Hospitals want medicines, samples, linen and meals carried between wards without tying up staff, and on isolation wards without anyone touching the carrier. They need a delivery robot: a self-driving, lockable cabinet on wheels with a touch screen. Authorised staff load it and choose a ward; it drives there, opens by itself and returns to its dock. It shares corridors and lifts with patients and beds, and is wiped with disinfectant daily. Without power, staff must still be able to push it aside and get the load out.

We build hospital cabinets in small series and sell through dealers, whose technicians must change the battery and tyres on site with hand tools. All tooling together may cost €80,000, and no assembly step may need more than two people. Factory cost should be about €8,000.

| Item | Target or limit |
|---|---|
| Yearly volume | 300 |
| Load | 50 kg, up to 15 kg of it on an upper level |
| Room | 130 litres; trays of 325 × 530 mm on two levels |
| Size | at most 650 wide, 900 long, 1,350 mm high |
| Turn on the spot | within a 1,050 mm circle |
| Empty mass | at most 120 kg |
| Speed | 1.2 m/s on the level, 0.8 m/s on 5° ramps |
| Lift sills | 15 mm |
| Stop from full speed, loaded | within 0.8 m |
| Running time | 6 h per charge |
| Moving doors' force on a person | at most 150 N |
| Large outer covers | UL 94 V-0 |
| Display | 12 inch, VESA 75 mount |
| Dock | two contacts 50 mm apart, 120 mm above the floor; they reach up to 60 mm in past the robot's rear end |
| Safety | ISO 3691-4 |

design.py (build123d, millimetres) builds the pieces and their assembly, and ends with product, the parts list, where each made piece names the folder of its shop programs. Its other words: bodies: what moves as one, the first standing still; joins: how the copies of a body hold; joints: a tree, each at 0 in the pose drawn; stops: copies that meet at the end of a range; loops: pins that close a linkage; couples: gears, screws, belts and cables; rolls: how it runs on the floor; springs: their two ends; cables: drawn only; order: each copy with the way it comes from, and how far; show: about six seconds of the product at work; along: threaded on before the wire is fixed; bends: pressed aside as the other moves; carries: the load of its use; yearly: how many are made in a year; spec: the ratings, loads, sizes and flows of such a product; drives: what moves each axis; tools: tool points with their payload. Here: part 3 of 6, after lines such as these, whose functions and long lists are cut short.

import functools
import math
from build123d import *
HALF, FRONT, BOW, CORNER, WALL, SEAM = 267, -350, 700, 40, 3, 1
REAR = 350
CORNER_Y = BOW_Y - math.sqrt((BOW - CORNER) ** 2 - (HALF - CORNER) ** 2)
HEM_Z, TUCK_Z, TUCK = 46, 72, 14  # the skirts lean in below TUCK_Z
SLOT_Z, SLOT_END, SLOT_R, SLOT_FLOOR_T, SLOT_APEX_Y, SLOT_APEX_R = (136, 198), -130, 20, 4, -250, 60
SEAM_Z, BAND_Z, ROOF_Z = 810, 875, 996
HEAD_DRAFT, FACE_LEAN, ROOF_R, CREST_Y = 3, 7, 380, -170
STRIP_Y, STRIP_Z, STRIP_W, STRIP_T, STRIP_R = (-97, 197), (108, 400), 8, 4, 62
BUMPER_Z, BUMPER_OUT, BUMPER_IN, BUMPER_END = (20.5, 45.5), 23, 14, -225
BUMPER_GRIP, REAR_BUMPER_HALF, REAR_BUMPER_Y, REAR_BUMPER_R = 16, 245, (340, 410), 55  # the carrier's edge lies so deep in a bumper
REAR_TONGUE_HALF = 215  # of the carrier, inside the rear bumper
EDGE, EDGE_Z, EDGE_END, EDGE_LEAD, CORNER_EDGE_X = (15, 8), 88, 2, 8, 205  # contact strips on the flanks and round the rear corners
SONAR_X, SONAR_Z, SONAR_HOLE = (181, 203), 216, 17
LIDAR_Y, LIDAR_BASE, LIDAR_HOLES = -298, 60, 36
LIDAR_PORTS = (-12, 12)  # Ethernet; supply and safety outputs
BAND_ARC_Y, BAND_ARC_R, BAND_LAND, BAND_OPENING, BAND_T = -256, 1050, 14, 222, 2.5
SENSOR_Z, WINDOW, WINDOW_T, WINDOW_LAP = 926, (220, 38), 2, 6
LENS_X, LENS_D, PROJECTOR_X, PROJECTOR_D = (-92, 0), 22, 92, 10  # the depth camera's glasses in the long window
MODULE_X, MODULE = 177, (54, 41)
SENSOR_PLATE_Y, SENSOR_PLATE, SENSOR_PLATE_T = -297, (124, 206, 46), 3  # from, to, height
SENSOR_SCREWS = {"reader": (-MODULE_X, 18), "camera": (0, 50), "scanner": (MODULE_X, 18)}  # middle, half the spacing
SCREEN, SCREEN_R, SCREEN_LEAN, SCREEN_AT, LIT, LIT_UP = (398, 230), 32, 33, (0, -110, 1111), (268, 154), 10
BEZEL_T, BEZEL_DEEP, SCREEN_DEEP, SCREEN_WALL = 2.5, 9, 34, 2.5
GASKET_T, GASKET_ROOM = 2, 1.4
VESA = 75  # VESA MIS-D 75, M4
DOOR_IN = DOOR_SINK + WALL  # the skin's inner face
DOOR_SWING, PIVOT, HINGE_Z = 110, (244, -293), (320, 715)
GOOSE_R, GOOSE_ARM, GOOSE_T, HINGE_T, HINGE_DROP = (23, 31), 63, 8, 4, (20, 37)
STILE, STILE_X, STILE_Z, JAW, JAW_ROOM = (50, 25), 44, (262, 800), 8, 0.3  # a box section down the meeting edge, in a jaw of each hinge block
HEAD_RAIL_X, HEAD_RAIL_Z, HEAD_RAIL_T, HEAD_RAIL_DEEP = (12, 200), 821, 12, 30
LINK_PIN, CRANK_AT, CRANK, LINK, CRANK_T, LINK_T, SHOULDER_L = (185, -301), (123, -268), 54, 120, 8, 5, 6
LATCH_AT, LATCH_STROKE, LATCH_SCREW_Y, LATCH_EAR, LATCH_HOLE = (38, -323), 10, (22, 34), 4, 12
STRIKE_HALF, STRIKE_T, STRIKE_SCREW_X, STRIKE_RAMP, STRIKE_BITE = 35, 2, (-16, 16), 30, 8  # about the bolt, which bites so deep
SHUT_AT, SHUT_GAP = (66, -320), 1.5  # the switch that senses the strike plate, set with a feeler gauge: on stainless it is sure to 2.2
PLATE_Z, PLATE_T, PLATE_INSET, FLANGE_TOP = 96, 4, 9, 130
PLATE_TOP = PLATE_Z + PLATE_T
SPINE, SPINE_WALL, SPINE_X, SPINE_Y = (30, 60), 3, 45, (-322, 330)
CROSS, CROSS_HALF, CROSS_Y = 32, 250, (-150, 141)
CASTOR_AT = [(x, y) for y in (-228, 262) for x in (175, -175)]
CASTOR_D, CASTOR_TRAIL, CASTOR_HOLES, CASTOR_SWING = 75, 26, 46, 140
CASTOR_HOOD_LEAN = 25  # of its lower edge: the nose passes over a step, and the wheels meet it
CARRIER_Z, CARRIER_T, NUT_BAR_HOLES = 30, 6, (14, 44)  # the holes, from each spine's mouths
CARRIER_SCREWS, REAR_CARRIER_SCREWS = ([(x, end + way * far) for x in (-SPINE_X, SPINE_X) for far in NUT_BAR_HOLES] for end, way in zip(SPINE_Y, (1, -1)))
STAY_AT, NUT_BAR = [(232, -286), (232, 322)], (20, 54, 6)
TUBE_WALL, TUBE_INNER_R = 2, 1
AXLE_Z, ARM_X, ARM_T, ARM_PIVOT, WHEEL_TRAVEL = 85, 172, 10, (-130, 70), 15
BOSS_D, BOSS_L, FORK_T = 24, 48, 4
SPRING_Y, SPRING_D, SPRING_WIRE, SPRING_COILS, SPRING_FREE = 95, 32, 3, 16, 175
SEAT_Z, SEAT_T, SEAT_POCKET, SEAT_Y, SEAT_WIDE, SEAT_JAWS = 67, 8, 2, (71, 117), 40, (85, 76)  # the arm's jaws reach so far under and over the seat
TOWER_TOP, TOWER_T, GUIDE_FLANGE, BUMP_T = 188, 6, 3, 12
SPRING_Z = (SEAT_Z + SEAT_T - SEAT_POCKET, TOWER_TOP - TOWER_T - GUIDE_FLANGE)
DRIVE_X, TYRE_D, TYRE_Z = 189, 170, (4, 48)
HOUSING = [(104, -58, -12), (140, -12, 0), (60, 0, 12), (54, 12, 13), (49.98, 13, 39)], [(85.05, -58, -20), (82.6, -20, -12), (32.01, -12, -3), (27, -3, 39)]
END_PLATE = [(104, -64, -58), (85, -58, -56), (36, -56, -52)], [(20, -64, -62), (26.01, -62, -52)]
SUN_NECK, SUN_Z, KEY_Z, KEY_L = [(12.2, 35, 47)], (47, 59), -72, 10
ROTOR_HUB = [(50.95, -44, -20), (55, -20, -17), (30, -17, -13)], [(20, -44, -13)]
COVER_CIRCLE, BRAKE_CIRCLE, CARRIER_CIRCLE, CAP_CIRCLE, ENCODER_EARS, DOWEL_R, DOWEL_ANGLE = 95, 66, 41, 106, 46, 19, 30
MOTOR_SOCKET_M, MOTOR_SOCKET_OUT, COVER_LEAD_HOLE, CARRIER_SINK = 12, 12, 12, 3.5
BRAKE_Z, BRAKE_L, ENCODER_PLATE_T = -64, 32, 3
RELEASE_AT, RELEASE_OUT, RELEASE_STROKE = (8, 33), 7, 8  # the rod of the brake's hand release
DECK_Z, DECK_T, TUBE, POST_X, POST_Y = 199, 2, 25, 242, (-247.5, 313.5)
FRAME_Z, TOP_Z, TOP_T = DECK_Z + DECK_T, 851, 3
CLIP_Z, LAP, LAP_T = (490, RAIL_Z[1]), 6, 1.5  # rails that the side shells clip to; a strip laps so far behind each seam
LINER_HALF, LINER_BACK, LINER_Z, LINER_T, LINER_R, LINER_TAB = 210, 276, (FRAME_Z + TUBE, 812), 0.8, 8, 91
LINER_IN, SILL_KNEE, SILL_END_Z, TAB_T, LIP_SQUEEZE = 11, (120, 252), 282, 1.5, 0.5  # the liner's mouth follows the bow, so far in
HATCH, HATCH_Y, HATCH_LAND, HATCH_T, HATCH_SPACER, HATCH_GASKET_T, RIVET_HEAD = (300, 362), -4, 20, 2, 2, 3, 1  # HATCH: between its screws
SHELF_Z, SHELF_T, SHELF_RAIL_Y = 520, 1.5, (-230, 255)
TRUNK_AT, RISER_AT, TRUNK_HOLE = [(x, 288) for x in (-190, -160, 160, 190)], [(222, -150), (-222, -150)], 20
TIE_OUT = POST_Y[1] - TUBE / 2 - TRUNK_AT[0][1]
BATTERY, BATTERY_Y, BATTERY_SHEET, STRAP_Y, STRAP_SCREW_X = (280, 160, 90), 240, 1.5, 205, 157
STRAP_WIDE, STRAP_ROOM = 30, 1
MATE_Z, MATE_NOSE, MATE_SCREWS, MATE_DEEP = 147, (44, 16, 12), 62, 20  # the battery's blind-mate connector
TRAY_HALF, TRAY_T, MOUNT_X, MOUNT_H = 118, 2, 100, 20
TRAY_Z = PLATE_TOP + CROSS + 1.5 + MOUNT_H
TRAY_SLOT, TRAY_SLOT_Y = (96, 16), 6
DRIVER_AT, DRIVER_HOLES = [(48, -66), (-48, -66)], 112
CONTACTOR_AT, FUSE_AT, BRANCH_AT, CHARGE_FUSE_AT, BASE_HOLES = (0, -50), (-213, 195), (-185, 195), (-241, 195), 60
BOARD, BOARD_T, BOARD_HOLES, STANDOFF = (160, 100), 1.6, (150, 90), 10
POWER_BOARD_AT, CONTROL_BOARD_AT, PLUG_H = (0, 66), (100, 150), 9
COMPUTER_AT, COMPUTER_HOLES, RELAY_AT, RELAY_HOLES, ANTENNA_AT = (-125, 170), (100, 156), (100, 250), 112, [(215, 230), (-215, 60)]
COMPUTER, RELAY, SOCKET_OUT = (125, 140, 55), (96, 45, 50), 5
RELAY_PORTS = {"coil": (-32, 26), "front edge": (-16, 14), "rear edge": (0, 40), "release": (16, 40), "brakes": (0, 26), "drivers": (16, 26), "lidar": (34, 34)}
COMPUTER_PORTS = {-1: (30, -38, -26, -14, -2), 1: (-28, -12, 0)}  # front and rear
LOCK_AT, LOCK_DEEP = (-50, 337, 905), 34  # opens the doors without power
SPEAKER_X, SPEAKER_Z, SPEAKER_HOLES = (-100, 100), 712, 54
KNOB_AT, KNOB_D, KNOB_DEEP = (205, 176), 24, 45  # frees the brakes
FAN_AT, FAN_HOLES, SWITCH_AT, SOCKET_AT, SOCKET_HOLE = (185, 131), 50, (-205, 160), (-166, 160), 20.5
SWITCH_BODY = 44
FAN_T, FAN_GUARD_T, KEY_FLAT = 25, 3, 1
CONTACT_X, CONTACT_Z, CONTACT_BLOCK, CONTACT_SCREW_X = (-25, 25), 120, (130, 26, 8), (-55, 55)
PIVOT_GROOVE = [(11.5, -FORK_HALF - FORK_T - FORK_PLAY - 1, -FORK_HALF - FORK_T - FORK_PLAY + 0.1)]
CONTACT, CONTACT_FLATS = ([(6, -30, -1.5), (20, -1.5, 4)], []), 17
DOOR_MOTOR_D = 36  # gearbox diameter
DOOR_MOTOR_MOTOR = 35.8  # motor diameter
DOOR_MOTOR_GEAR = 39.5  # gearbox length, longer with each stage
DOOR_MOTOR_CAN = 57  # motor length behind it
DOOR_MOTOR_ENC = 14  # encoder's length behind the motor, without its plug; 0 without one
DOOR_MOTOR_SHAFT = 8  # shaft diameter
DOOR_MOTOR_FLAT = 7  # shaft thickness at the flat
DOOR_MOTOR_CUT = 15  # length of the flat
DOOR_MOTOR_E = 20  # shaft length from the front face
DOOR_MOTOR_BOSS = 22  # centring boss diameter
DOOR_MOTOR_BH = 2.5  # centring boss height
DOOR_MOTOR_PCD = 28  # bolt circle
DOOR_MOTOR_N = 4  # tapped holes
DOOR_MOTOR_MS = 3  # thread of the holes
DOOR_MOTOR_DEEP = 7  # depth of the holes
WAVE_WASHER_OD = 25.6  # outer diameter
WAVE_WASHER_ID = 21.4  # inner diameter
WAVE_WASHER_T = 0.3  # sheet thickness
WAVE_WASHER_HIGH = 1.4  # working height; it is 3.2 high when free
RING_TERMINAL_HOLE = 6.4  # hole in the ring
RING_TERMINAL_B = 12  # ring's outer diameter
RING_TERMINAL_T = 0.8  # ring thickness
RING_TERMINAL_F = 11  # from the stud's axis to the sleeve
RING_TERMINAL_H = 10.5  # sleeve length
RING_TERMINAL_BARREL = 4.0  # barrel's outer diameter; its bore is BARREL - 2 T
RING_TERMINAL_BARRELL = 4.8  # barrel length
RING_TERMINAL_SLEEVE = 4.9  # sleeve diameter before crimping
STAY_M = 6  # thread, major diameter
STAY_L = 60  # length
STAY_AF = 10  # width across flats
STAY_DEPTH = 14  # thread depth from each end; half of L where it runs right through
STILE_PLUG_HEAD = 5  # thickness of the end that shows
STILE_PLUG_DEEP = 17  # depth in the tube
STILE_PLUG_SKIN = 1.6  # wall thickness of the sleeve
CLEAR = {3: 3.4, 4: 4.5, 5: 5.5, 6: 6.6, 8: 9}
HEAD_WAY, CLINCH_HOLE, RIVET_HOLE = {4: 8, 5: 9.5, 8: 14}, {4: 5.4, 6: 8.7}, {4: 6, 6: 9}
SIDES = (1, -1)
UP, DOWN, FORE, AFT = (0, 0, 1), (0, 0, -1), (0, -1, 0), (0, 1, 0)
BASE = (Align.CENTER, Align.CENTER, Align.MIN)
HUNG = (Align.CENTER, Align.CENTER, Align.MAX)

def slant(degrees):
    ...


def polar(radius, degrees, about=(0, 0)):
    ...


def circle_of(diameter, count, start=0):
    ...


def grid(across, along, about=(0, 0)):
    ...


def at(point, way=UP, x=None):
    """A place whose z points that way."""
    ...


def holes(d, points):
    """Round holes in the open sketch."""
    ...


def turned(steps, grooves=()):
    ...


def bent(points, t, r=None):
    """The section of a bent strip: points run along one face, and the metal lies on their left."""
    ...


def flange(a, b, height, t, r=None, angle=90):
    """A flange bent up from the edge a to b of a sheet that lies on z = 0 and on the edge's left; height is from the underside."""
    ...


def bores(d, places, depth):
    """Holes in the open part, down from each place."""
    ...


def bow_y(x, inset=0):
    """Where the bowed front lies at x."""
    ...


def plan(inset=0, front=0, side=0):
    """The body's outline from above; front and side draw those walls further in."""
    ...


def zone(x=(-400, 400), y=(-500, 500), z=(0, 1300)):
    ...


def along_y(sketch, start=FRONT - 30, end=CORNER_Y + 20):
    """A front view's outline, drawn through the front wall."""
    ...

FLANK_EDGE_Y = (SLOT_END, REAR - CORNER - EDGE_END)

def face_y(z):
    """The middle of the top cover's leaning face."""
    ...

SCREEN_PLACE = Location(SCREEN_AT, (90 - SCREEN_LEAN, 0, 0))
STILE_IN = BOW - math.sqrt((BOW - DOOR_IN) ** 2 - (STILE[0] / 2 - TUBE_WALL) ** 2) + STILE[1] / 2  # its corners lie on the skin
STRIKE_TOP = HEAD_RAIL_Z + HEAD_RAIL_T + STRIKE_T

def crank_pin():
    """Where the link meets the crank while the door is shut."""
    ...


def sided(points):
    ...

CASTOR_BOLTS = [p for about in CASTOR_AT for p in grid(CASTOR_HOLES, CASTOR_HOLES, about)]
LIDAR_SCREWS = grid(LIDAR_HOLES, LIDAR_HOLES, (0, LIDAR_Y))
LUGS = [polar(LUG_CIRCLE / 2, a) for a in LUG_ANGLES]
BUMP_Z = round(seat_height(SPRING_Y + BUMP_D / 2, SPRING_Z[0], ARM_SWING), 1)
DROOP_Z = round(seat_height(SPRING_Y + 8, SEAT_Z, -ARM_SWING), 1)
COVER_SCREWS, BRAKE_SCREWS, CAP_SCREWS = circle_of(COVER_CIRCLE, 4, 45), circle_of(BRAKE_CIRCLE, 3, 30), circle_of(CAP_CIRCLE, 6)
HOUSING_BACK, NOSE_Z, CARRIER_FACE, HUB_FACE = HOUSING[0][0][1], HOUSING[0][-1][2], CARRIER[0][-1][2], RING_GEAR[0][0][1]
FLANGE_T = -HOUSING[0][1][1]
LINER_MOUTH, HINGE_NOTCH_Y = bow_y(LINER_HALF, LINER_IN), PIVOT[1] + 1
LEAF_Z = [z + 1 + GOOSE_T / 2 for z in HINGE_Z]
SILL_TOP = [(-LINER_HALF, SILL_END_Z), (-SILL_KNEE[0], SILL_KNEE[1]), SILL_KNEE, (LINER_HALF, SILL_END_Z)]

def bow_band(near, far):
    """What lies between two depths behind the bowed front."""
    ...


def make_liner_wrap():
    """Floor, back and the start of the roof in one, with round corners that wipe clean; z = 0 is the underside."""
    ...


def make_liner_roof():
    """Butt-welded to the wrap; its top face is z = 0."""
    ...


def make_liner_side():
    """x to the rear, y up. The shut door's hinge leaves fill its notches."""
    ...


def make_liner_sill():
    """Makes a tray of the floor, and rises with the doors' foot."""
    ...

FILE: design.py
# ---------------------------------------------------------------- holders of the electrics
def make_battery_tray():
    """Open to the rear: a guide on each side, and in front a stop that carries the connector."""
    long, deep, _ = BATTERY
    half, front, mate = long / 2 + 1 - BATTERY_SHEET, BATTERY_SHEET - deep / 2, MATE_Z - PLATE_TOP
    with BuildPart() as tray:
        with BuildSketch():
            with Locations((0, front)):
                Rectangle(2 * half, deep, align=(Align.CENTER, Align.MIN))
            with Locations((0, STRAP_Y - BATTERY_Y)):
                RectangleRounded(2 * STRAP_SCREW_X + 20, 30, 4)
            holes(CLEAR[4], sided([(STRAP_SCREW_X, STRAP_Y - BATTERY_Y)]))
        extrude(amount=BATTERY_SHEET)
        add(flange((8 - half, front), (half - 8, front), mate + 16, BATTERY_SHEET))
        with BuildSketch(Plane.XZ.offset(deep / 2)):
            for s in SIDES:
                Polygon(*[(s * x, z) for x, z in ((half, 14), (half, 80), (42, 80), (42, mate + 16), (88, 14))][::s], align=None)
            with Locations((0, mate)):
                RectangleRounded(MATE_NOSE[0] + 1, MATE_NOSE[1] + 1, 3)
            with Locations(*[(s * MATE_SCREWS / 2, mate) for s in SIDES]):
                Circle(CLEAR[4] / 2)
        extrude(amount=BATTERY_SHEET, mode=Mode.SUBTRACT)
        for s in SIDES:
            add(flange(*[(s * half, y) for y in (-10, deep / 2 - 6)[::s]], 14, BATTERY_SHEET))
    return tray.part


def make_battery_strap():
    """The battery slides freely under it; the pads on the contact plate clamp it."""
    half, high, toe = BATTERY[0] / 2 + STRAP_ROOM, BATTERY[2] + STRAP_ROOM, STRAP_SCREW_X + 10
    with BuildPart() as strap:
        with BuildSketch(Plane.XZ):
            add(bent([(-toe, 0), (-half, 0), (-half, high), (half, high), (half, 0), (toe, 0)], BATTERY_SHEET))
        extrude(amount=STRAP_WIDE / 2, both=True)
        bores(CLEAR[4], [at((s * STRAP_SCREW_X, 0, BATTERY_SHEET)) for s in SIDES], BATTERY_SHEET)
    return strap.part


MOUNT_AT = [(s * MOUNT_X, y) for y in CROSS_Y for s in SIDES]
DRIVER_SCREWS = [(x, y + s * DRIVER_HOLES / 2) for x, y in DRIVER_AT for s in SIDES]


def make_electronics_tray():
    front, rear = CROSS_Y[0] - 12, CROSS_Y[1] + 12
    with BuildPart() as tray:
        with BuildSketch():
            with Locations((0, (front + rear) / 2)):
                RectangleRounded(2 * TRAY_HALF - 4 * TRAY_T, rear - front, 6)
            holes(CLEAR[6], MOUNT_AT)
            holes(CLINCH_HOLE[4], DRIVER_SCREWS)
            holes(4.2, grid(*BOARD_HOLES, POWER_BOARD_AT))
            with Locations((0, TRAY_SLOT_Y)):
                SlotOverall(*TRAY_SLOT, mode=Mode.SUBTRACT)  # the drivers' cables
            with Locations((0, rear)):
                RectangleRounded(MATE_SCREWS + 28, 62, 8, mode=Mode.SUBTRACT)  # the battery's connector
        extrude(amount=TRAY_T)
        for s in SIDES:
            a, b = ((s * (TRAY_HALF - 2 * TRAY_T), y) for y in (front + 25, rear - 25)[::s])
            add(flange(a, b, 12, TRAY_T))
    return tray.part


def board():
    with BuildPart() as blank:
        with BuildSketch():
            Rectangle(*BOARD)
            holes(3.2, grid(*BOARD_HOLES))
        extrude(amount=BOARD_T)
    return blank.part


def make_power_board():
    return board()


def make_control_board():
    return board()


def make_contact_block():
    """Insulates the dock's contacts; its pockets keep them from turning, and its collars pass through the contact plate."""
    with BuildPart() as block:
        with BuildSketch():
            RectangleRounded(*CONTACT_BLOCK[:2], 6)
        extrude(amount=CONTACT_BLOCK[2])
        with Locations(*[(x, 0) for x in CONTACT_X]):
            Cylinder(6.8, PLATE_T + 2, align=HUNG)
        bores(6.4, [at((x, 0, CONTACT_BLOCK[2])) for x in CONTACT_X], 20)
        with BuildSketch(Plane.XY.offset(CONTACT_BLOCK[2])):
            with Locations(*[(x, 0) for x in CONTACT_X]):
                RectangleRounded(CONTACT[0][1][0] + 0.6, CONTACT_FLATS + 0.5, 3)
        extrude(amount=CONTACT[0][1][1], mode=Mode.SUBTRACT)
        with Locations(*[(x, 0, CONTACT_BLOCK[2]) for x in CONTACT_SCREW_X]):
            CounterBoreHole(CLEAR[4] / 2, 4.4, 3)
    return block.part


def make_dock_contact():
    with BuildPart() as contact:
        add(turned(CONTACT))
        Box(40, CONTACT_FLATS, 80, mode=Mode.INTERSECT)
    return contact.part


# ---------------------------------------------------------------- standard parts
@functools.cache
def ring(outer, inner, high):
    with BuildPart() as piece:
        with BuildSketch():
            Circle(outer / 2)
            Circle(inner / 2, mode=Mode.SUBTRACT)
        extrude(amount=high)
    return piece.part


ACROSS_FLATS = {3: 5.5, 4: 7, 5: 8, 6: 10, 8: 13}
HEADS = {"ISO4762": {3: (5.5, 3), 4: (7, 4), 5: (8.5, 5), 6: (10, 6), 8: (13, 8)}, "ISO7380": {3: (5.7, 1.65), 4: (7.6, 2.2), 5: (9.5, 2.75), 6: (10.5, 3.3), 8: (14, 4.4)}, "TAPPING": {4.2: (8, 3.4)}}


def screw(kind, d, length):
    with BuildPart() as piece:
        if kind == "ISO4017":
            with BuildSketch():
                RegularPolygon(ACROSS_FLATS[d] / 2, 6, major_radius=False)
            extrude(amount=0.66 * d)
        else:
            across, high = HEADS[kind][d]
            Cylinder(across / 2, high, align=BASE)
            fillet(piece.edges().sort_by(Axis.Z)[-1], high * (0.1 if kind == "ISO4762" else 0.8))
            with BuildSketch(Plane.XY.offset(high)):
                RegularPolygon(0.3 * d, 6, major_radius=False)
            extrude(amount=-0.55 * high, mode=Mode.SUBTRACT)
        Cylinder(d / 2, length, align=HUNG)
    return piece.part


def nut(d, high, across=None):
    with BuildPart() as piece:
        with BuildSketch():
            RegularPolygon((across or ACROSS_FLATS[d]) / 2, 6, major_radius=False)
            Circle(d / 2, mode=Mode.SUBTRACT)
        extrude(amount=high)
    return piece.part


def stack(*steps):
    """A round bought part: (diameter, from, to) outside, and a negative diameter for a bore."""
    with BuildPart() as piece:
        for d, z0, z1 in steps:
            with Locations((0, 0, z0)):
                Cylinder(abs(d) / 2, z1 - z0, align=BASE, mode=Mode.ADD if d > 0 else Mode.SUBTRACT)
    return piece.part


def clip(groove, outer, high, gap):
    with BuildPart() as piece:
        add(ring(outer, groove, high))
        Box(gap, outer, 3 * high, align=(Align.CENTER, Align.MAX, Align.CENTER), mode=Mode.SUBTRACT)
    return piece.part


def bush(bore, outer, length, collar):
    return stack((outer, 1 - length, 0), (collar, 0, 1), (-bore, -length, 1))


def grommet(sheet):
    return stack((TRUNK_HOLE + 2.5, -2, 0), (TRUNK_HOLE, 0, sheet), (TRUNK_HOLE + 5, sheet, sheet + 2), (5 - TRUNK_HOLE, -2, sheet + 2))


def clinch(d):
    across, high = {4: (7.9, 2), 6: (11, 4)}[d]
    return stack((across, 0, high), (CLINCH_HOLE[d], -0.9, 0), (-d, -1, high))


def make_key():
    with BuildPart() as key:
        with BuildSketch(Plane((0, 3.2, 0), UP, AFT)):
            SlotOverall(KEY_L, 3)
        extrude(amount=3)
    return key.part


def make_wave_washer():
    wave = (WAVE_WASHER_HIGH - WAVE_WASHER_T) / 2
    inner, outer = (Edge.make_spline([(*polar(d / 2, a), wave + polar(wave, 3 * a)[0]) for a in range(0, 360, 10)], periodic=True) for d in (WAVE_WASHER_ID, WAVE_WASHER_OD))
    with BuildPart() as washer:
        extrude(Face.make_surface_from_curves(inner, outer), amount=WAVE_WASHER_T, dir=UP)
    return washer.part


def make_ring_terminal_terminal():
    with BuildPart() as terminal:
        with BuildSketch():
            Circle(RING_TERMINAL_B / 2)
            with Locations((RING_TERMINAL_F / 2 - 0.1, 0)):
                Rectangle(RING_TERMINAL_F - 0.2, 0.85 * RING_TERMINAL_BARREL)  # the neck, which runs into the barrel
            Circle(RING_TERMINAL_HOLE / 2, mode=Mode.SUBTRACT)
        extrude(amount=RING_TERMINAL_T)
        with BuildSketch(Plane.YZ.offset(RING_TERMINAL_F - 0.8)):
            with Locations((0, RING_TERMINAL_BARREL / 2)):
                Circle(RING_TERMINAL_BARREL / 2)
                Circle(RING_TERMINAL_BARREL / 2 - RING_TERMINAL_T, mode=Mode.SUBTRACT)
        extrude(amount=RING_TERMINAL_BARRELL)
    return terminal.part


def make_ring_terminal_sleeve():
    with BuildPart() as sleeve:
        with BuildSketch(Plane.YZ.offset(RING_TERMINAL_F)):
            with Locations((0, RING_TERMINAL_BARREL / 2)):
                Circle(RING_TERMINAL_SLEEVE / 2)
                Circle(RING_TERMINAL_BARREL / 2 + 0.03, mode=Mode.SUBTRACT)
        extrude(amount=RING_TERMINAL_H)
        fillet(sleeve.edges().filter_by(GeomType.CIRCLE).group_by(Axis.X)[-1].sort_by(SortBy.RADIUS)[-1], 0.2)
    return sleeve.part


# ---------------------------------------------------------------- bought units
def make_castor_plate():
    with BuildPart() as plate:
        with BuildSketch():
            RectangleRounded(60, 60, 4)
            holes(CLEAR[6], grid(CASTOR_HOLES, CASTOR_HOLES))
        extrude(amount=-2)
        add(stack((43, -9, 0), (10, -42, 0)))  # ball race and swivel pin
    return plate.part


CASTOR_AXLE = (0, CASTOR_TRAIL, CASTOR_D / 2 - PLATE_Z)


def make_castor_hood():
    with BuildPart() as hood:
        with BuildSketch(Plane.YZ):
            with Locations(CASTOR_AXLE[1:]):
                Circle(CASTOR_D / 2 + 3)
                Rectangle(200, 200, rotation=CASTOR_HOOD_LEAN, align=(Align.CENTER, Align.MAX), mode=Mode.SUBTRACT)
        extrude(amount=30.5, both=True)
        add(stack((22, -46, -9.2)))
        with Locations(at(CASTOR_AXLE, (1, 0, 0))):
            add(stack((CASTOR_D + 2, 9.5, 32)), mode=Mode.SUBTRACT)
            add(stack((CASTOR_D + 2, -32, -9.5)), mode=Mode.SUBTRACT)
            add(stack((45, -9.5, 9.5)))
            add(stack((6.2, -10, 10)), mode=Mode.SUBTRACT)
        bores(10.2, [at((0, 0, 0))], 42.2)
    return hood.part


def make_castor_wheels():
    with BuildPart() as wheel:
        add(stack((CASTOR_D, 9.8, 31)))
        fillet(wheel.edges().filter_by(GeomType.CIRCLE), 2.5)
        add(Pos(0, 0, 29.5) * ring(54, 18, 2), mode=Mode.SUBTRACT)
        mirror(about=Plane.XY)
        Cylinder(3, 24)
    return wheel.part


def make_stator():
    return stack((85, -43, -20), (80.6, -51, -14.5), (-63, -51, -14.5))


def make_brake():
    """Coil body, armature plate and the sleeves between them and the end plate."""
    with BuildPart() as brake:
        add(stack((76, -BRAKE_L, -5.6), (-20, -BRAKE_L, 0)))
        with Locations(*BRAKE_SCREWS):
            Cylinder(3.5, 6, align=HUNG)
        bores(4.3, [at((*p, 0)) for p in BRAKE_SCREWS], BRAKE_L)
        bores(6, [at((*RELEASE_AT, -13))], 3 + RELEASE_STROKE)
        bores(4.2, [at((*RELEASE_AT, -13))], BRAKE_L)
    return brake.part


def make_brake_release():
    """Pulled out, it levers the armature plate off the disc."""
    return stack((4, -BRAKE_L - RELEASE_OUT, -16), (5.8, -16, -13))


def make_release_adjuster():
    with BuildPart() as adjuster:
        add([nut(4.2, 3, 10), Pos(0, 0, -4) * ring(8, 4.2, 4)])
    return adjuster.part


def make_release_body():
    return stack((22, 0, 3), (16, -KNOB_DEEP, 0), (-8.2, -KNOB_DEEP, 3), (-12, -30, RELEASE_STROKE - 26))


def make_release_knob():
    """Pulled, it catches and frees both brakes; pushed in, it sets them again."""
    with BuildPart() as knob:
        add(stack((8, 4 - KNOB_DEEP, 16), (11.8, -30, -26), (KNOB_D, 16, 26)))
        fillet(knob.edges().sort_by(Axis.Z)[-1], 4)
    return knob.part


def make_motor_socket():
    with BuildPart() as socket:
        add(stack((MOTOR_SOCKET_M, -8, MOTOR_SOCKET_OUT), (15, 0, 3), (-8, 5, MOTOR_SOCKET_OUT)))
        with Locations((0, 4, 5)):
            Box(1.5, 2, MOTOR_SOCKET_OUT - 5, align=BASE)  # its key
    return socket.part


def make_brake_disc():
    with BuildPart() as disc:
        add(stack((57, -5.5, -0.05), (18, -14, -0.05), (-10, -14, 0)))
        with Locations((0, 3.2, 0)):
            Box(3, 6.4, 40, mode=Mode.SUBTRACT)
    return disc.part


def make_encoder():
    with BuildPart() as encoder:
        add(stack((38, -11, 0)))
        with BuildSketch():
            SlotCenterToCenter(ENCODER_EARS, 8)
            holes(CLEAR[3], circle_of(ENCODER_EARS, 2))
        extrude(amount=-3)
        bores(31, [at((0, 0, 0))], 10.4)
    return encoder.part


def make_door_motor_gearbox():
    with BuildPart() as box:
        with Locations((0, 0, -DOOR_MOTOR_GEAR / 2)):
            Cylinder(DOOR_MOTOR_D / 2, DOOR_MOTOR_GEAR)
        chamfer(box.edges(), 0.4)
        with BuildSketch(Plane.XY.offset(-DOOR_MOTOR_DEEP - 1), Plane.XY.offset(2 - DOOR_MOTOR_GEAR)):
            Circle(DOOR_MOTOR_D / 2)
            Circle(DOOR_MOTOR_D / 2 - 0.4, mode=Mode.SUBTRACT)
        extrude(amount=0.5, mode=Mode.SUBTRACT)  # joints of front cover, ring gear and motor flange
        with Locations((0, 0, DOOR_MOTOR_BH / 2)):
            Cylinder(DOOR_MOTOR_BOSS / 2, DOOR_MOTOR_BH)
        with PolarLocations(DOOR_MOTOR_PCD / 2, DOOR_MOTOR_N, 45):
            Cylinder(DOOR_MOTOR_MS / 2, 2 * DOOR_MOTOR_DEEP, mode=Mode.SUBTRACT)
        Cylinder(DOOR_MOTOR_SHAFT / 2 + 0.1, 2 * DOOR_MOTOR_DEEP, mode=Mode.SUBTRACT)
    return box.part


def make_door_motor_motor():
    end = -DOOR_MOTOR_GEAR - DOOR_MOTOR_CAN
    with BuildPart() as motor:
        with Locations((0, 0, end + DOOR_MOTOR_CAN / 2)):
            Cylinder(DOOR_MOTOR_MOTOR / 2, DOOR_MOTOR_CAN)
        fillet(motor.edges().group_by(Axis.Z)[0], DOOR_MOTOR_MOTOR * 0.03)
        with Locations((0, 0, end + DOOR_MOTOR_CAN * 0.45)):
            Cylinder(DOOR_MOTOR_MOTOR / 2 + 0.08, DOOR_MOTOR_CAN * 0.6)  # flux ring rolled round the can
        if DOOR_MOTOR_ENC:
            with Locations((0, 0, end - DOOR_MOTOR_ENC / 2)):
                Cylinder(DOOR_MOTOR_MOTOR * 0.45, DOOR_MOTOR_ENC)  # encoder under its cap
            with Locations((0, -DOOR_MOTOR_MOTOR * 0.2, end - DOOR_MOTOR_ENC - 2)):
                Box(15, 5, 5)  # six-way plug
            with Locations((0, -DOOR_MOTOR_MOTOR * 0.2, end - DOOR_MOTOR_ENC - 3)):
                Box(13, 3.6, 4, mode=Mode.SUBTRACT)
        else:
            with Locations((0, 0, end - 1)):
                Cylinder(DOOR_MOTOR_MOTOR * 0.16, 2)  # rear bearing
            with Locations((DOOR_MOTOR_MOTOR * 0.33, 0, end - 2.5), (-DOOR_MOTOR_MOTOR * 0.33, 0, end - 2.5)):
                Box(0.5, DOOR_MOTOR_MOTOR * 0.09, 7)  # terminals
    return motor.part

def make_door_motor_shaft():
    with BuildPart() as shaft:
        with Locations((0, 0, (DOOR_MOTOR_E - DOOR_MOTOR_DEEP) / 2)):
            Cylinder(DOOR_MOTOR_SHAFT / 2, DOOR_MOTOR_E + DOOR_MOTOR_DEEP)
        chamfer(shaft.edges().group_by(Axis.Z)[-1], 0.4)
        with Locations((DOOR_MOTOR_FLAT, 0, DOOR_MOTOR_E - DOOR_MOTOR_CUT / 2)):
            Box(DOOR_MOTOR_SHAFT, DOOR_MOTOR_SHAFT, DOOR_MOTOR_CUT, mode=Mode.SUBTRACT)  # the flat
    return shaft.part


LATCH_DROP = TOP_Z + TOP_T - STRIKE_TOP + STRIKE_BITE


def make_latch():
    with BuildPart() as latch:
        Box(26, 24, 40, align=BASE)
        with Locations((0, 25, 0)):
            Box(26, 30, LATCH_EAR, align=BASE)
        add(at((0, 12, 34), AFT) * stack((7, 0, 6)))  # the key's cable
        bores(8.2, [at((0, 0, 38))], 40)
        bores(13, [at((0, 0, 26 + LATCH_STROKE))], 4 + LATCH_STROKE)
        bores(CLEAR[3], [at((0, y, LATCH_EAR)) for y in LATCH_SCREW_Y], LATCH_EAR)
    return latch.part


def make_latch_bolt():
    with BuildPart() as bolt:
        add(stack((8, -LATCH_DROP, 22), (12.6, 22, 26)))
        chamfer(bolt.edges().sort_by(Axis.Z)[0], 1.5)
    return bolt.part


def make_shut_switch():
    """With its locknut, which lies on z = 0."""
    with BuildPart() as switch:
        add([stack((8, STRIKE_TOP + SHUT_GAP - TOP_Z - TOP_T, 16)), nut(8, 4)])
    return switch.part


def make_lock_barrel():
    return stack((22, 0, 3), (16, -LOCK_DEEP, 0), (-12.2, -24, 3), (-14, -24, -20))


def make_lock_plug():
    """A quarter turn of the key pulls both latches' cables."""
    with BuildPart() as plug:
        add(stack((12, -23.8, 3), (13.8, -23.8, -20.2)))
        with Locations((0, 0, 3)):
            Box(2, 8, 18, align=HUNG, mode=Mode.SUBTRACT)
    return plug.part


def make_lidar():
    high = SLOT_Z[0] - PLATE_TOP + 0.5
    with BuildPart() as lidar:
        with BuildSketch():
            RectangleRounded(LIDAR_BASE, LIDAR_BASE, 7)
        extrude(amount=high)
        add(stack((82, high, high + 6), (60, high, high + 47), (72, high + 47, high + 58)))
        add(sockets([at((x, LIDAR_BASE / 2, 14), AFT) for x in LIDAR_PORTS]))
        bores(4, [at((x, y - LIDAR_Y, 0), DOWN) for x, y in LIDAR_SCREWS], 9)
    return lidar.part


def make_lidar_window():
    with BuildPart() as window:
        Cone(37, 32, 41, align=BASE)
        Hole(30)
    return window.part


def make_bumper():
    with BuildPart() as bumper:
        with BuildSketch(Plane.XY.offset(BUMPER_Z[0])):
            add(plan(-BUMPER_OUT))
        extrude(amount=BUMPER_Z[1] - BUMPER_Z[0])
        add(zone(y=(-500, BUMPER_END)), mode=Mode.INTERSECT)
        fillet(bumper.edges().filter_by(lambda e: abs(e.center().X) > 1 or e.center().Y < BUMPER_END - 1), 9)
        with BuildSketch():
            add(plan(BUMPER_IN))
        extrude(amount=HEM_Z, mode=Mode.SUBTRACT)
        with BuildSketch(Plane.XY.offset(CARRIER_Z)):
            add(plan(-2))
        extrude(amount=CARRIER_T, mode=Mode.SUBTRACT)
    return bumper.part


def make_rear_bumper():
    with BuildPart() as bumper:
        add(zone((-REAR_BUMPER_HALF, REAR_BUMPER_HALF), REAR_BUMPER_Y, BUMPER_Z))
        fillet(bumper.edges().filter_by(Axis.Z).group_by(Axis.Y)[-1], REAR_BUMPER_R)
        fillet(bumper.edges().filter_by(Plane.XY).filter_by(lambda e: e.center().Y > REAR_BUMPER_Y[0] + 1), 9)
        add(zone((-REAR_TONGUE_HALF, REAR_TONGUE_HALF), (0, REAR_BUMPER_Y[0] + BUMPER_GRIP), (CARRIER_Z, CARRIER_Z + CARRIER_T)), mode=Mode.SUBTRACT)
    return bumper.part


def contact_strip(x, y):
    """Stuck on the covers of the right side, between these bounds; about its own height."""
    high, proud = EDGE
    with BuildPart() as strip:
        with BuildSketch():
            add(plan(-proud))
        extrude(amount=high / 2, both=True)
        fillet(strip.edges().filter_by(Plane.XY), proud - 2)
        with BuildSketch():
            add(plan())
        extrude(amount=high, both=True, mode=Mode.SUBTRACT)
        add(zone(x, y, (-high, high)), mode=Mode.INTERSECT)
    return strip.part


def make_flank_edge():
    """From where the lidar's view ends, back to the rear skirt."""
    return contact_strip((0, 2 * HALF), FLANK_EDGE_Y)


def make_corner_edge():
    return contact_strip((CORNER_EDGE_X, 2 * HALF), (REAR - CORNER + EDGE_END, 2 * REAR))


def make_light_strip():
    """Round the foot of the side shell's field; about its middle, z outward."""
    wide, high = STRIP_Y[1] - STRIP_Y[0], STRIP_Z[1] - STRIP_Z[0]
    with BuildPart() as strip:
        with BuildSketch():
            add(bent([(-wide / 2 - STRIP_W / 2, high), (-wide / 2 - STRIP_W / 2, -STRIP_W / 2), (wide / 2 + STRIP_W / 2, -STRIP_W / 2), (wide / 2 + STRIP_W / 2, high)], STRIP_W, STRIP_R - STRIP_W))
        extrude(amount=STRIP_T)
    return strip.part


def make_sonar():
    with BuildPart() as sonar:
        add(stack((SONAR_HOLE - 0.2, -13, 0), (19, -WALL - 2, -WALL - 0.1)))
        add(Pos(0, 0, -0.8) * ring(14.5, 12, 1), mode=Mode.SUBTRACT)
    return sonar.part


def sensor_case(name, wide, high, deep):
    """On the sensor plate, looking along z."""
    with BuildPart() as case:
        with BuildSketch():
            RectangleRounded(wide, high, 3)
        extrude(amount=deep)
        bores(3, [at((s * SENSOR_SCREWS[name][1], 0, 0), DOWN) for s in SIDES], 7)
    return case.part


def module_face(side):
    """The plane of a module's face, level with the band."""
    y = bow_y(MODULE_X) + face_y(SENSOR_Z) - FRONT - BAND_T + 0.5
    return Plane((0, 0, SENSOR_PLATE_Y - y), (1, 0, -side * MODULE_X / BOW), (side * MODULE_X / BOW, slant(FACE_LEAN), 1))


def make_card_reader():
    with BuildPart() as reader:
        add(sensor_case("reader", *MODULE, 40))
        split(bisect_by=module_face(-1), keep=Keep.BOTTOM)
        with BuildSketch(module_face(-1)):
            RectangleRounded(MODULE[0] - 4, MODULE[1] - 6, 2)
        extrude(amount=-1.5, mode=Mode.SUBTRACT)
    return reader.part


def make_reader_pads():
    with BuildPart() as pads:
        with BuildSketch(module_face(-1).offset(-1.5)):
            with Locations((-11, 7), (11, 7)):
                SlotOverall(23, 13)
            with Locations((0, -9)):
                RectangleRounded(44, 5, 1)
            Rectangle(1.5, 16)
        extrude(amount=1)
    return pads.part


def make_code_scanner():
    with BuildPart() as scanner:
        add(sensor_case("scanner", *MODULE, 40))
        split(bisect_by=module_face(1), keep=Keep.BOTTOM)
        with BuildSketch(module_face(1)):
            RectangleRounded(MODULE[0] - 6, MODULE[1] - 6, 2)
        extrude(amount=-3, taper=40, mode=Mode.SUBTRACT)
        bores(15, [Location(module_face(1))], 6)
        bores(4, local([Location(module_face(1))], grid(30, 18)), 4)  # its lamps
    return scanner.part


def make_depth_camera():
    with BuildPart() as camera:
        add(sensor_case("camera", 210, 30, 30))
        bores(16, [at((x, 0, 30)) for x in LENS_X], 3)
        bores(6, [at((PROJECTOR_X, 0, 30))], 3)
    return camera.part


def make_display():
    back = SCREEN_WALL - SCREEN_DEEP
    with BuildPart() as display:
        with Locations((0, LIT_UP, -BEZEL_T - GASKET_ROOM)):
            Box(LIT[0] + 22, LIT[1] + 26, 9, align=HUNG)
        with Locations((0, 0, back)):
            Box(150, 110, 20, align=BASE)
        bores(4, [at((*p, back), DOWN) for p in grid(VESA, VESA)], 9)
    return display.part


def eared(size, points, d, ear=3):
    """A case on a base plate that reaches out to its screws."""
    wide, deep = (max(size[k], 2 * max(abs(p[k]) for p in points) + 10) for k in (0, 1))
    with BuildPart() as case:
        Box(*size, align=BASE)
        fillet(case.edges().filter_by(Axis.Z), 3)
        with BuildSketch():
            RectangleRounded(wide, deep, 3)
            holes(CLEAR[d], points)
        extrude(amount=ear)
    return case.part


def sockets(places, wide=10):
    """Keyed sockets with their plugs, standing out from each place."""
    with BuildPart() as socket:
        Box(wide, 9, SOCKET_OUT, align=BASE)
        with Locations((0, 4.5, 0)):
            Box(3, 2, SOCKET_OUT - 1, align=BASE)
    return [place * socket.part for place in places]


def make_computer():
    with BuildPart() as computer:
        add(eared(COMPUTER, grid(*COMPUTER_HOLES), 4))
        add(sockets([at((x, side * COMPUTER[1] / 2, 20), (0, side, 0)) for side, ports in COMPUTER_PORTS.items() for x in ports]))
        add(sockets([at((COMPUTER[0] / 2, y, 20), (1, 0, 0)) for y in (30, 46)]))
        with Locations((0, 0, COMPUTER[2])):
            with GridLocations(9, 0, 13, 1):
                Box(5, 150, 24, mode=Mode.SUBTRACT)
    return computer.part


def make_servo_driver():
    with BuildPart() as driver:
        add(eared((70, 98, 32), [(0, s * DRIVER_HOLES / 2) for s in SIDES], 4))
        add(sockets([at((s * 20, 49, 16), AFT) for s in SIDES], 28) + sockets([at((s * 35, -4, 16), (s, 0, 0)) for s in SIDES], 24))
        with Locations((0, 0, 32)):
            with GridLocations(8, 0, 8, 1):
                Box(4, 110, 12, mode=Mode.SUBTRACT)
    return driver.part


def make_contactor():
    with BuildPart() as contactor:
        add(eared((42, 46, 36), [(0, s * BASE_HOLES / 2) for s in SIDES], 4))
        with Locations((-11, 0, 36), (11, 0, 36)):
            Cylinder(5, 7, align=BASE)
    return contactor.part


def make_battery():
    """Its connector is sunk in the front; a handle spans a hollow in the rear."""
    front, rear, mate = -BATTERY[1] / 2, BATTERY[1] / 2, MATE_Z - PLATE_TOP - BATTERY_SHEET
    with BuildPart() as pack:
        Box(*BATTERY, align=BASE)
        fillet(pack.edges(), 4)
        for wide, high, deep in ((MATE_SCREWS + 14, 24, 5), (MATE_NOSE[0] + 0.6, MATE_NOSE[1] + 0.6, MATE_NOSE[2])):
            with BuildSketch(Plane.XZ.offset(-front)):
                with Locations((0, mate)):
                    RectangleRounded(wide, high, 3)
            extrude(amount=-deep, mode=Mode.SUBTRACT)
        add(zone((-45, 45), (rear - 12, rear), (52, 84)), mode=Mode.SUBTRACT)
        with BuildSketch(Plane.XY.offset(64)):
            add(bent([(-56, rear - 1), (-56, rear + 21), (56, rear + 21), (56, rear - 1)][::-1], 6))
        extrude(amount=12)
    return pack.part


def make_battery_connector():
    """Its flange lies on z = 0; its nose has a lead-in, and its contacts float."""
    with BuildPart() as connector:
        with BuildSketch():
            RectangleRounded(*MATE_NOSE[:2], 3)
        extrude(amount=MATE_NOSE[2] + BATTERY_SHEET - 1)
        chamfer(connector.edges().group_by(Axis.Z)[-1], 2)
        with BuildSketch():
            RectangleRounded(MATE_SCREWS + 14, 24, 3)
            holes(4, [(s * MATE_SCREWS / 2, 0) for s in SIDES])
        extrude(amount=-7)
        Box(MATE_NOSE[0] + 6, MATE_NOSE[1] + 4, MATE_DEEP, align=HUNG)
    return connector.part


def framed(side, deep, pattern, d):
    """A square frame behind a panel, which lies on z = 0."""
    with BuildPart() as frame:
        with BuildSketch():
            RectangleRounded(side, side, 6)
            holes(d, grid(pattern, pattern))
        extrude(amount=-deep)
    return frame.part


def make_speaker():
    with BuildPart() as speaker:
        add(framed(66, 6, SPEAKER_HOLES, 3))
        with Locations((0, 0, -20)):
            Cone(16, 30, 14, align=BASE)
        add(stack((45, -33, -20)))
        Cone(10, 28, 10, align=HUNG, mode=Mode.SUBTRACT)
    return speaker.part


def make_fan():
    with BuildPart() as fan:
        add(framed(60, FAN_T, FAN_HOLES, 4))
        add(Pos(0, 0, -FAN_T) * ring(57, 26, FAN_T), mode=Mode.SUBTRACT)
        with Locations((0, 0, -12)):
            with PolarLocations(20.5, 7):
                Box(18, 14, 1.2, rotation=(40, 0, 0))
    return fan.part


def make_fan_guard():
    with BuildPart() as guard:
        add(framed(60, FAN_GUARD_T, FAN_HOLES, CLEAR[4]))
        add([Pos(0, 0, -FAN_GUARD_T) * ring(2 * r + 5, 2 * r - 5, FAN_GUARD_T) for r in (12, 19, 26)], mode=Mode.SUBTRACT)
        for turn in (0, 90):
            Box(58, 2, FAN_GUARD_T, rotation=(0, 0, turn), align=HUNG)
    return guard.part


def make_stop_head():
    with BuildPart() as mushroom:
        add(stack((40, 20, 39), (20, 11, 20)))
        fillet(mushroom.edges().sort_by(Axis.Z)[-1], 8)
    return mushroom.part


def keyed_stem(d, length):
    """A threaded stem with a flat, which lies on top in the rear skirt."""
    with BuildPart() as stem:
        Cylinder(d / 2, length, align=HUNG)
        split(bisect_by=Plane.XZ.offset(d / 2 - KEY_FLAT), keep=Keep.BOTTOM)
    return stem.part


def make_main_switch():
    with BuildPart() as switch:
        add([stack((29, 0, 6)), keyed_stem(22, 14)])
        with Locations((0, 0, 6)):
            Box(6, 26, 12, align=BASE)
    return switch.part


def make_main_switch_body():
    """The contact block; it screws onto the knob's stem behind the skirt."""
    with BuildPart() as body:
        Box(SWITCH_BODY, SWITCH_BODY, SWITCH_BODY, align=BASE)
        fillet(body.edges().filter_by(Axis.Z), 14)
        bores(22, [at((0, 0, 0), DOWN)], 13)
    return body.part


def make_rubber_mount():
    return stack((20, 0, MOUNT_H), (6, -18, 0), (-6, MOUNT_H - 7, MOUNT_H))


def make_encoder_disc():
    return stack((30, -6.6, -6), (12, -9, -3), (-8, -9, 0))


def make_shoulder_screw():
    return stack((4, -8, 0), (5, 0, SHOULDER_L), (9, SHOULDER_L, SHOULDER_L + 4), (-2.9, SHOULDER_L + 2, SHOULDER_L + 4))


def make_rivet_nut():
    return stack((13, 0, 1.5), (RIVET_HOLE[6], -14, 0), (-6, -14, 0), (-7.2, -7.5, 1.5))


def make_frame_nut():
    return stack((9, 0, RIVET_HEAD), (RIVET_HOLE[4], -10, 0), (-4, -10, 0), (-4.7, -5.5, RIVET_HEAD))


def make_trunk_tie():
    """A tie on its self-adhesive base."""
    with BuildPart() as tie:
        Box(20, 20, 4.6, align=BASE)
        with Locations(at((0, -2.4, TIE_OUT), AFT)):
            add(ring(17.5, 15, 4.8))
    return tie.part


def mouth_line(wide):
    """A band along the liner's mouth, seen from the front."""
    x, top = LINER_HALF + LINER_T / 2, LINER_Z[1] - LINER_T / 2
    with BuildSketch() as line:
        Polygon(*[(math.copysign(x, u) if abs(u) == LINER_HALF else u, z - 1) for u, z in SILL_TOP], (x, top), (-x, top), align=None)
        middle = line.face()
        offset(middle, wide / 2, kind=Kind.INTERSECTION)
        offset(middle, -wide / 2, kind=Kind.INTERSECTION, mode=Mode.SUBTRACT)
    return line.sketch


def make_door_seal():
    """Bonded on the liner's mouth and led round the hinges' notches; the shut doors bend its lip with 2 N each."""
    with BuildPart() as seal:
        add(along_y(mouth_line(3)) & bow_band(LINER_IN - 1.5, LINER_IN + 5))
        add(along_y(mouth_line(0.8)) & bow_band(DOOR_IN - LIP_SQUEEZE, LINER_IN))
        for x, z in sided([(LINER_HALF + LINER_T / 2, z) for z in LEAF_Z]):
            add(zone((x - 1.5, x + 1.5), (LINER_MOUTH + 2, HINGE_NOTCH_Y + 3), (z - GOOSE_T / 2 - 4.5, z + GOOSE_T / 2 + 4.5)))
            add(zone((x - 2, x + 2), (FRONT, HINGE_NOTCH_Y - 1), (z - GOOSE_T / 2 - 0.5, z + GOOSE_T / 2 + 0.5)), mode=Mode.SUBTRACT)
        add([*placed(make_liner_wrap(), "Liner wrap"), *placed(make_liner_roof(), "Liner roof"), *placed(make_liner_side(), "Liner side"), make_liner_sill()], mode=Mode.SUBTRACT)
    return seal.part


def make_meeting_seal():
    """Behind a door's meeting edge, where it touches its twin."""
    with BuildPart() as seal:
        Box(8, 3, LINER_Z[1] - SILL_KNEE[1] - 6, align=(Align.MIN, Align.MIN, Align.CENTER))
    return seal.part


def lap_strip(y, z, x=(-400, 400)):
    """Foam tape behind a seam: it sticks to the cover that goes on first, and the next one lies on it."""
    with BuildPart() as strip:
        with BuildSketch(Plane.XY.offset(z[0])):
            add(plan(WALL))
            add(plan(WALL + LAP_T), mode=Mode.SUBTRACT)
        extrude(amount=z[1] - z[0])
        add(zone(x, y, z), mode=Mode.INTERSECT)
    return strip.part


FRONT_LAP_Z, REAR_LAP_Z = (FRAME_Z + 1, SEAM_Z - LAP - 1), (TUCK_Z + 2, SEAM_Z - LAP - 1)


def make_front_lap():
    half = (FRONT_LAP_Z[1] - FRONT_LAP_Z[0]) / 2
    return lap_strip((CORNER_Y - LAP, CORNER_Y + LAP), (-half, half), (0, HALF))


def make_rear_lap():
    half = (REAR_LAP_Z[1] - REAR_LAP_Z[0]) / 2
    return lap_strip((REAR - CORNER - LAP, REAR - CORNER + LAP), (-half, half), (0, HALF))


def make_skirt_lap():
    return lap_strip((REAR - CORNER + LAP + 1, REAR), (SLOT_Z[1] - LAP, SLOT_Z[1] + LAP))


def make_head_lap():
    """In the top cover's leaning rim."""
    with BuildPart() as strip:
        for inset, mode in ((WALL, Mode.ADD), (WALL + LAP_T, Mode.SUBTRACT)):
            for z, lean in ((-LAP, 0), (0, 0), (LAP, LAP * slant(HEAD_DRAFT))):
                with BuildSketch(Plane.XY.offset(SEAM_Z + z)):
                    add(plan(inset, lean, lean))
            loft(ruled=True, mode=mode)
        add(zone(y=(CORNER_Y - 25, REAR)), mode=Mode.INTERSECT)
    return strip.part


def make_tray_edging():
    with BuildPart() as edging:
        for grow, z0, z1 in ((3, -1, 0), (0, 0, TRAY_T), (3, TRAY_T, TRAY_T + 1), (-2, -1, TRAY_T + 1)):
            with BuildSketch(Plane.XY.offset(z0)):
                SlotOverall(TRAY_SLOT[0] + grow, TRAY_SLOT[1] + grow)
            extrude(amount=z1 - z0, mode=Mode.SUBTRACT if grow < 0 else Mode.ADD)
    return edging.part


def make_stay_standoff():
    up = (Align.CENTER, Align.CENTER, Align.MIN)
    with BuildPart() as standoff:
        Cylinder(0.59 * STAY_AF, STAY_L, align=up)
        chamfer(standoff.edges().filter_by(GeomType.CIRCLE), 0.08 * STAY_AF)  # turned ends, which cut the hexagon's corners
        with BuildSketch():
            RegularPolygon(STAY_AF / 2, 6, major_radius=False, rotation=30)
        extrude(amount=STAY_L, mode=Mode.INTERSECT)
        with Locations((0, 0, 0), (0, 0, STAY_L - STAY_DEPTH)):
            Cylinder(STAY_M / 2, STAY_DEPTH, align=up, mode=Mode.SUBTRACT)  # threads, at their major diameter
    return standoff.part


def make_stile_plug():
    """Its head lies on z = 0; four ribs grip the tube."""
    sleeve = TUBE_WALL + 1.2
    ribs = [(TUBE_WALL, -STILE_PLUG_DEEP * k / 4.6, 0.9) for k in range(1, 5)]
    with BuildPart() as plug:
        for inset, z, high in ((0, 0, STILE_PLUG_HEAD), (sleeve, -STILE_PLUG_DEEP, STILE_PLUG_DEEP), *ribs, (sleeve + STILE_PLUG_SKIN, -STILE_PLUG_DEEP, STILE_PLUG_DEEP)):
            with BuildSketch(Plane.XY.offset(z)):
                RectangleRounded(STILE[0] - 2 * inset, STILE[1] - 2 * inset, max(TUBE_WALL + TUBE_INNER_R - inset, 0.5))
            extrude(amount=high, mode=Mode.SUBTRACT if inset > sleeve else Mode.ADD)
        fillet(plug.edges().group_by(Axis.Z)[-1], 2)
    return plug.part


def make_insert():
    return stack((5, -8, 0), (-4, -8, 0))


def make_fuse():
    return eared((26, 46, 24), [(0, s * BASE_HOLES / 2) for s in SIDES], 4)


def make_safety_relay():
    with BuildPart() as relay:
        add(eared(RELAY, [(s * RELAY_HOLES / 2, 0) for s in SIDES], 4))
        add(sockets([at((x, RELAY[1] / 2, z), AFT) for x, z in RELAY_PORTS.values()]) + sockets([at((22, -RELAY[1] / 2, 30), FORE)], 18) + sockets([at((-RELAY[0] / 2, 13, 38), (-1, 0, 0))]))
    return relay.part


def make_antenna():
    return stack((6, -8, 0), (14, 0, 10), (9, 10, 60))


def make_charging_socket():
    with BuildPart() as socket:
        add([stack((24, 0, 3)), keyed_stem(20, 20)])
        bores(15, [at((0, 0, 3))], 11)
    return socket.part


def make_stop_button():
    return stack((29.5, 0, 11), (22, -47, 0))


# ---------------------------------------------------------------- where every copy stands; the right side comes first
def local(frames, points=((0, 0),), z=0, way=UP):
    """The same places in each of the frames."""
    return [frame * at((*p, z), way) for frame in frames for p in points]


def outward(x, y, z):
    """A frame on each side whose z points outward and whose y points up."""
    return [Location(Plane((s * x, y, z), (0, s, 0), (s, 0, 0))) for s in SIDES]


def lengthwise(x, y, heights):
    """Frames on each side whose x points outward and whose y points up."""
    return [Location(Plane((s * x, at_y, z), (s, 0, 0), (0, -s, 0))) for s in SIDES for z in heights for at_y in y]


def handed(x, y, heights):
    """The left copy is the right one turned over."""
    return [Location((s * x, y, z), (0, 90 - 90 * s, 0)) for s in SIDES for z in heights]


def heading(a, b, side):
    """The angle from a to b on the right side, or of its mirror image."""
    return math.degrees(math.atan2(b[1] - a[1], side * (b[0] - a[0])))


def bow_turn(x, inset):
    return 0, 0, math.degrees(math.asin(x / (BOW - inset)))


HERE = [Location()]
DRIVES, PIVOTS = outward(DRIVE_X, 0, AXLE_Z), outward(ARM_X, *ARM_PIVOT)
SPRINGS, HINGES = [Pos(s * ARM_X, SPRING_Y, 0) for s in SIDES], [Pos(s * PIVOT[0], PIVOT[1], z) for s in SIDES for z in HINGE_Z]
CASTORS = [Pos(*p, PLATE_Z) for p in CASTOR_AT]
CRANK_Z = HEAD_RAIL_Z + HEAD_RAIL_T + SHOULDER_L
CRANKS = [Location((s * CRANK_AT[0], CRANK_AT[1], CRANK_Z), (0, 0, heading(CRANK_AT, crank_pin(), s))) for s in SIDES]
SHELF_Y, TOP_FACE, TRAY_FACE, LINER_FLOOR = sum(SHELF_RAIL_Y) / 2, TOP_Z + TOP_T, TRAY_Z + TRAY_T, LINER_Z[0] + LINER_T
ENCODER_Z, PLANET_Z = BRAKE_Z - BRAKE_L - ENCODER_PLATE_T, CARRIER_FACE + 1.1
ROTOR_BEARING_Z, TAIL_BEARING_Z, WHEEL_BEARING_Z = HOUSING[1][2][2] - 7, END_PLATE[1][0][2] + WAVE_WASHER_HIGH, (HOUSING[0][-1][1], NOSE_Z - 7)
SENSORS, SCREENS = [at((0, SENSOR_PLATE_Y, SENSOR_Z), FORE)], [SCREEN_PLACE]
PANE_PLACE = at((0, face_y(SENSOR_Z), SENSOR_Z), (0, -1, slant(FACE_LEAN)), (1, 0, 0))
STILES = [Location((s * STILE_X, bow_y(STILE_X, STILE_IN), sum(STILE_Z) / 2), bow_turn(s * STILE_X, STILE_IN)) for s in SIDES]
RAIL_BACK = POST_Y[1] + TUBE / 2
BOARD_AT = {"Power": (*POWER_BOARD_AT, TRAY_Z), "Control": (*CONTROL_BOARD_AT, TOP_Z)}
BOARD_POSTS = [Pos(*p, z) for x, y, z in BOARD_AT.values() for p in grid(*BOARD_HOLES, (x, y))]
CONTACT_FACE, CONTACT_BACK, BATTERY_FRONT = REAR - WALL + CONTACT_BLOCK[2], REAR - WALL - PLATE_T - 2, BATTERY_Y - BATTERY[1] / 2


def rear(points, y=REAR, way=AFT):
    return [at((x, y, z), way) for x, z in points]


AT = {
    "Chassis plate": [Pos(0, 0, PLATE_Z)],
    "Spine tube": [at((s * SPINE_X, sum(SPINE_Y) / 2, PLATE_Z - SPINE[1] / 2), FORE) for s in SIDES],
    "Cross tube": [at((0, y, PLATE_TOP + CROSS / 2), (1, 0, 0)) for y in CROSS_Y],
    "Spring tower": local(SPRINGS, z=TOWER_TOP),
    "Castor bolt": local(HERE, CASTOR_BOLTS, PLATE_TOP),
    "Castor nut": local(HERE, CASTOR_BOLTS, PLATE_Z - 2, DOWN),
    "Castor wheels": [castor * at(CASTOR_AXLE, (1, 0, 0)) for castor in CASTORS],
    "Bumper carrier": [Pos(0, 0, CARRIER_Z)],
    "Rear carrier": [Pos(0, 0, CARRIER_Z)],
    "Bumper screw": local(HERE, CARRIER_SCREWS + REAR_CARRIER_SCREWS, CARRIER_Z, DOWN),
    "Nut bar": [Location((s * SPINE_X, y, PLATE_Z - SPINE[1] + SPINE_WALL), (0, 0, turn)) for s in SIDES for y, turn in zip(SPINE_Y, (0, 180))],
    "Bumper stay": local(HERE, sided(STAY_AT), PLATE_Z, DOWN),
    "Stay screw": local(HERE, sided(STAY_AT), PLATE_TOP) + local(HERE, sided(STAY_AT), CARRIER_Z, DOWN),
    "Swing arm": [at((s * ARM_X, 0, AXLE_Z), (1, 0, 0)) for s in SIDES],
    "Pivot bush": [pivot * at((0, 0, s * BOSS_L / 2), (0, 0, s)) for pivot in PIVOTS for s in SIDES],
    "Pivot circlip": local(PIVOTS, z=PIVOT_GROOVE[0][1] + 0.05),
    "Spring seat": local(SPRINGS, z=SEAT_Z + SEAT_T),
    "Spring": local(SPRINGS, z=SPRING_Z[0]),
    "Spring guide": local(SPRINGS, z=TOWER_TOP - TOWER_T),
    "Bump stop": local(SPRINGS, z=BUMP_Z),
    "Droop bolt": local(SPRINGS, z=TOWER_TOP),
    "Droop washer": local(SPRINGS, z=DROOP_Z, way=DOWN),
    "Droop nut": local(SPRINGS, z=DROOP_Z - 1.6, way=DOWN),
    "Lug screw": local(DRIVES, LUGS, -FLANGE_T - ARM_T, DOWN),
    "Rotor": local(DRIVES, z=ROTOR_HUB[0][0][2], way=DOWN),
    "Rotor bearing inner ring": local(DRIVES, z=ROTOR_BEARING_Z),
    "Tail bearing inner ring": local(DRIVES, z=TAIL_BEARING_Z),
    "Brake key": local(DRIVES, z=KEY_Z),
    "Brake": local(DRIVES, z=BRAKE_Z),
    "Brake screw": local(DRIVES, BRAKE_SCREWS, ENCODER_Z, DOWN),
    "Encoder plate": local(DRIVES, z=BRAKE_Z - BRAKE_L),
    "Encoder": local(DRIVES, z=ENCODER_Z),
    "Encoder screw": local(DRIVES, circle_of(ENCODER_EARS, 2), ENCODER_Z - 3, DOWN),
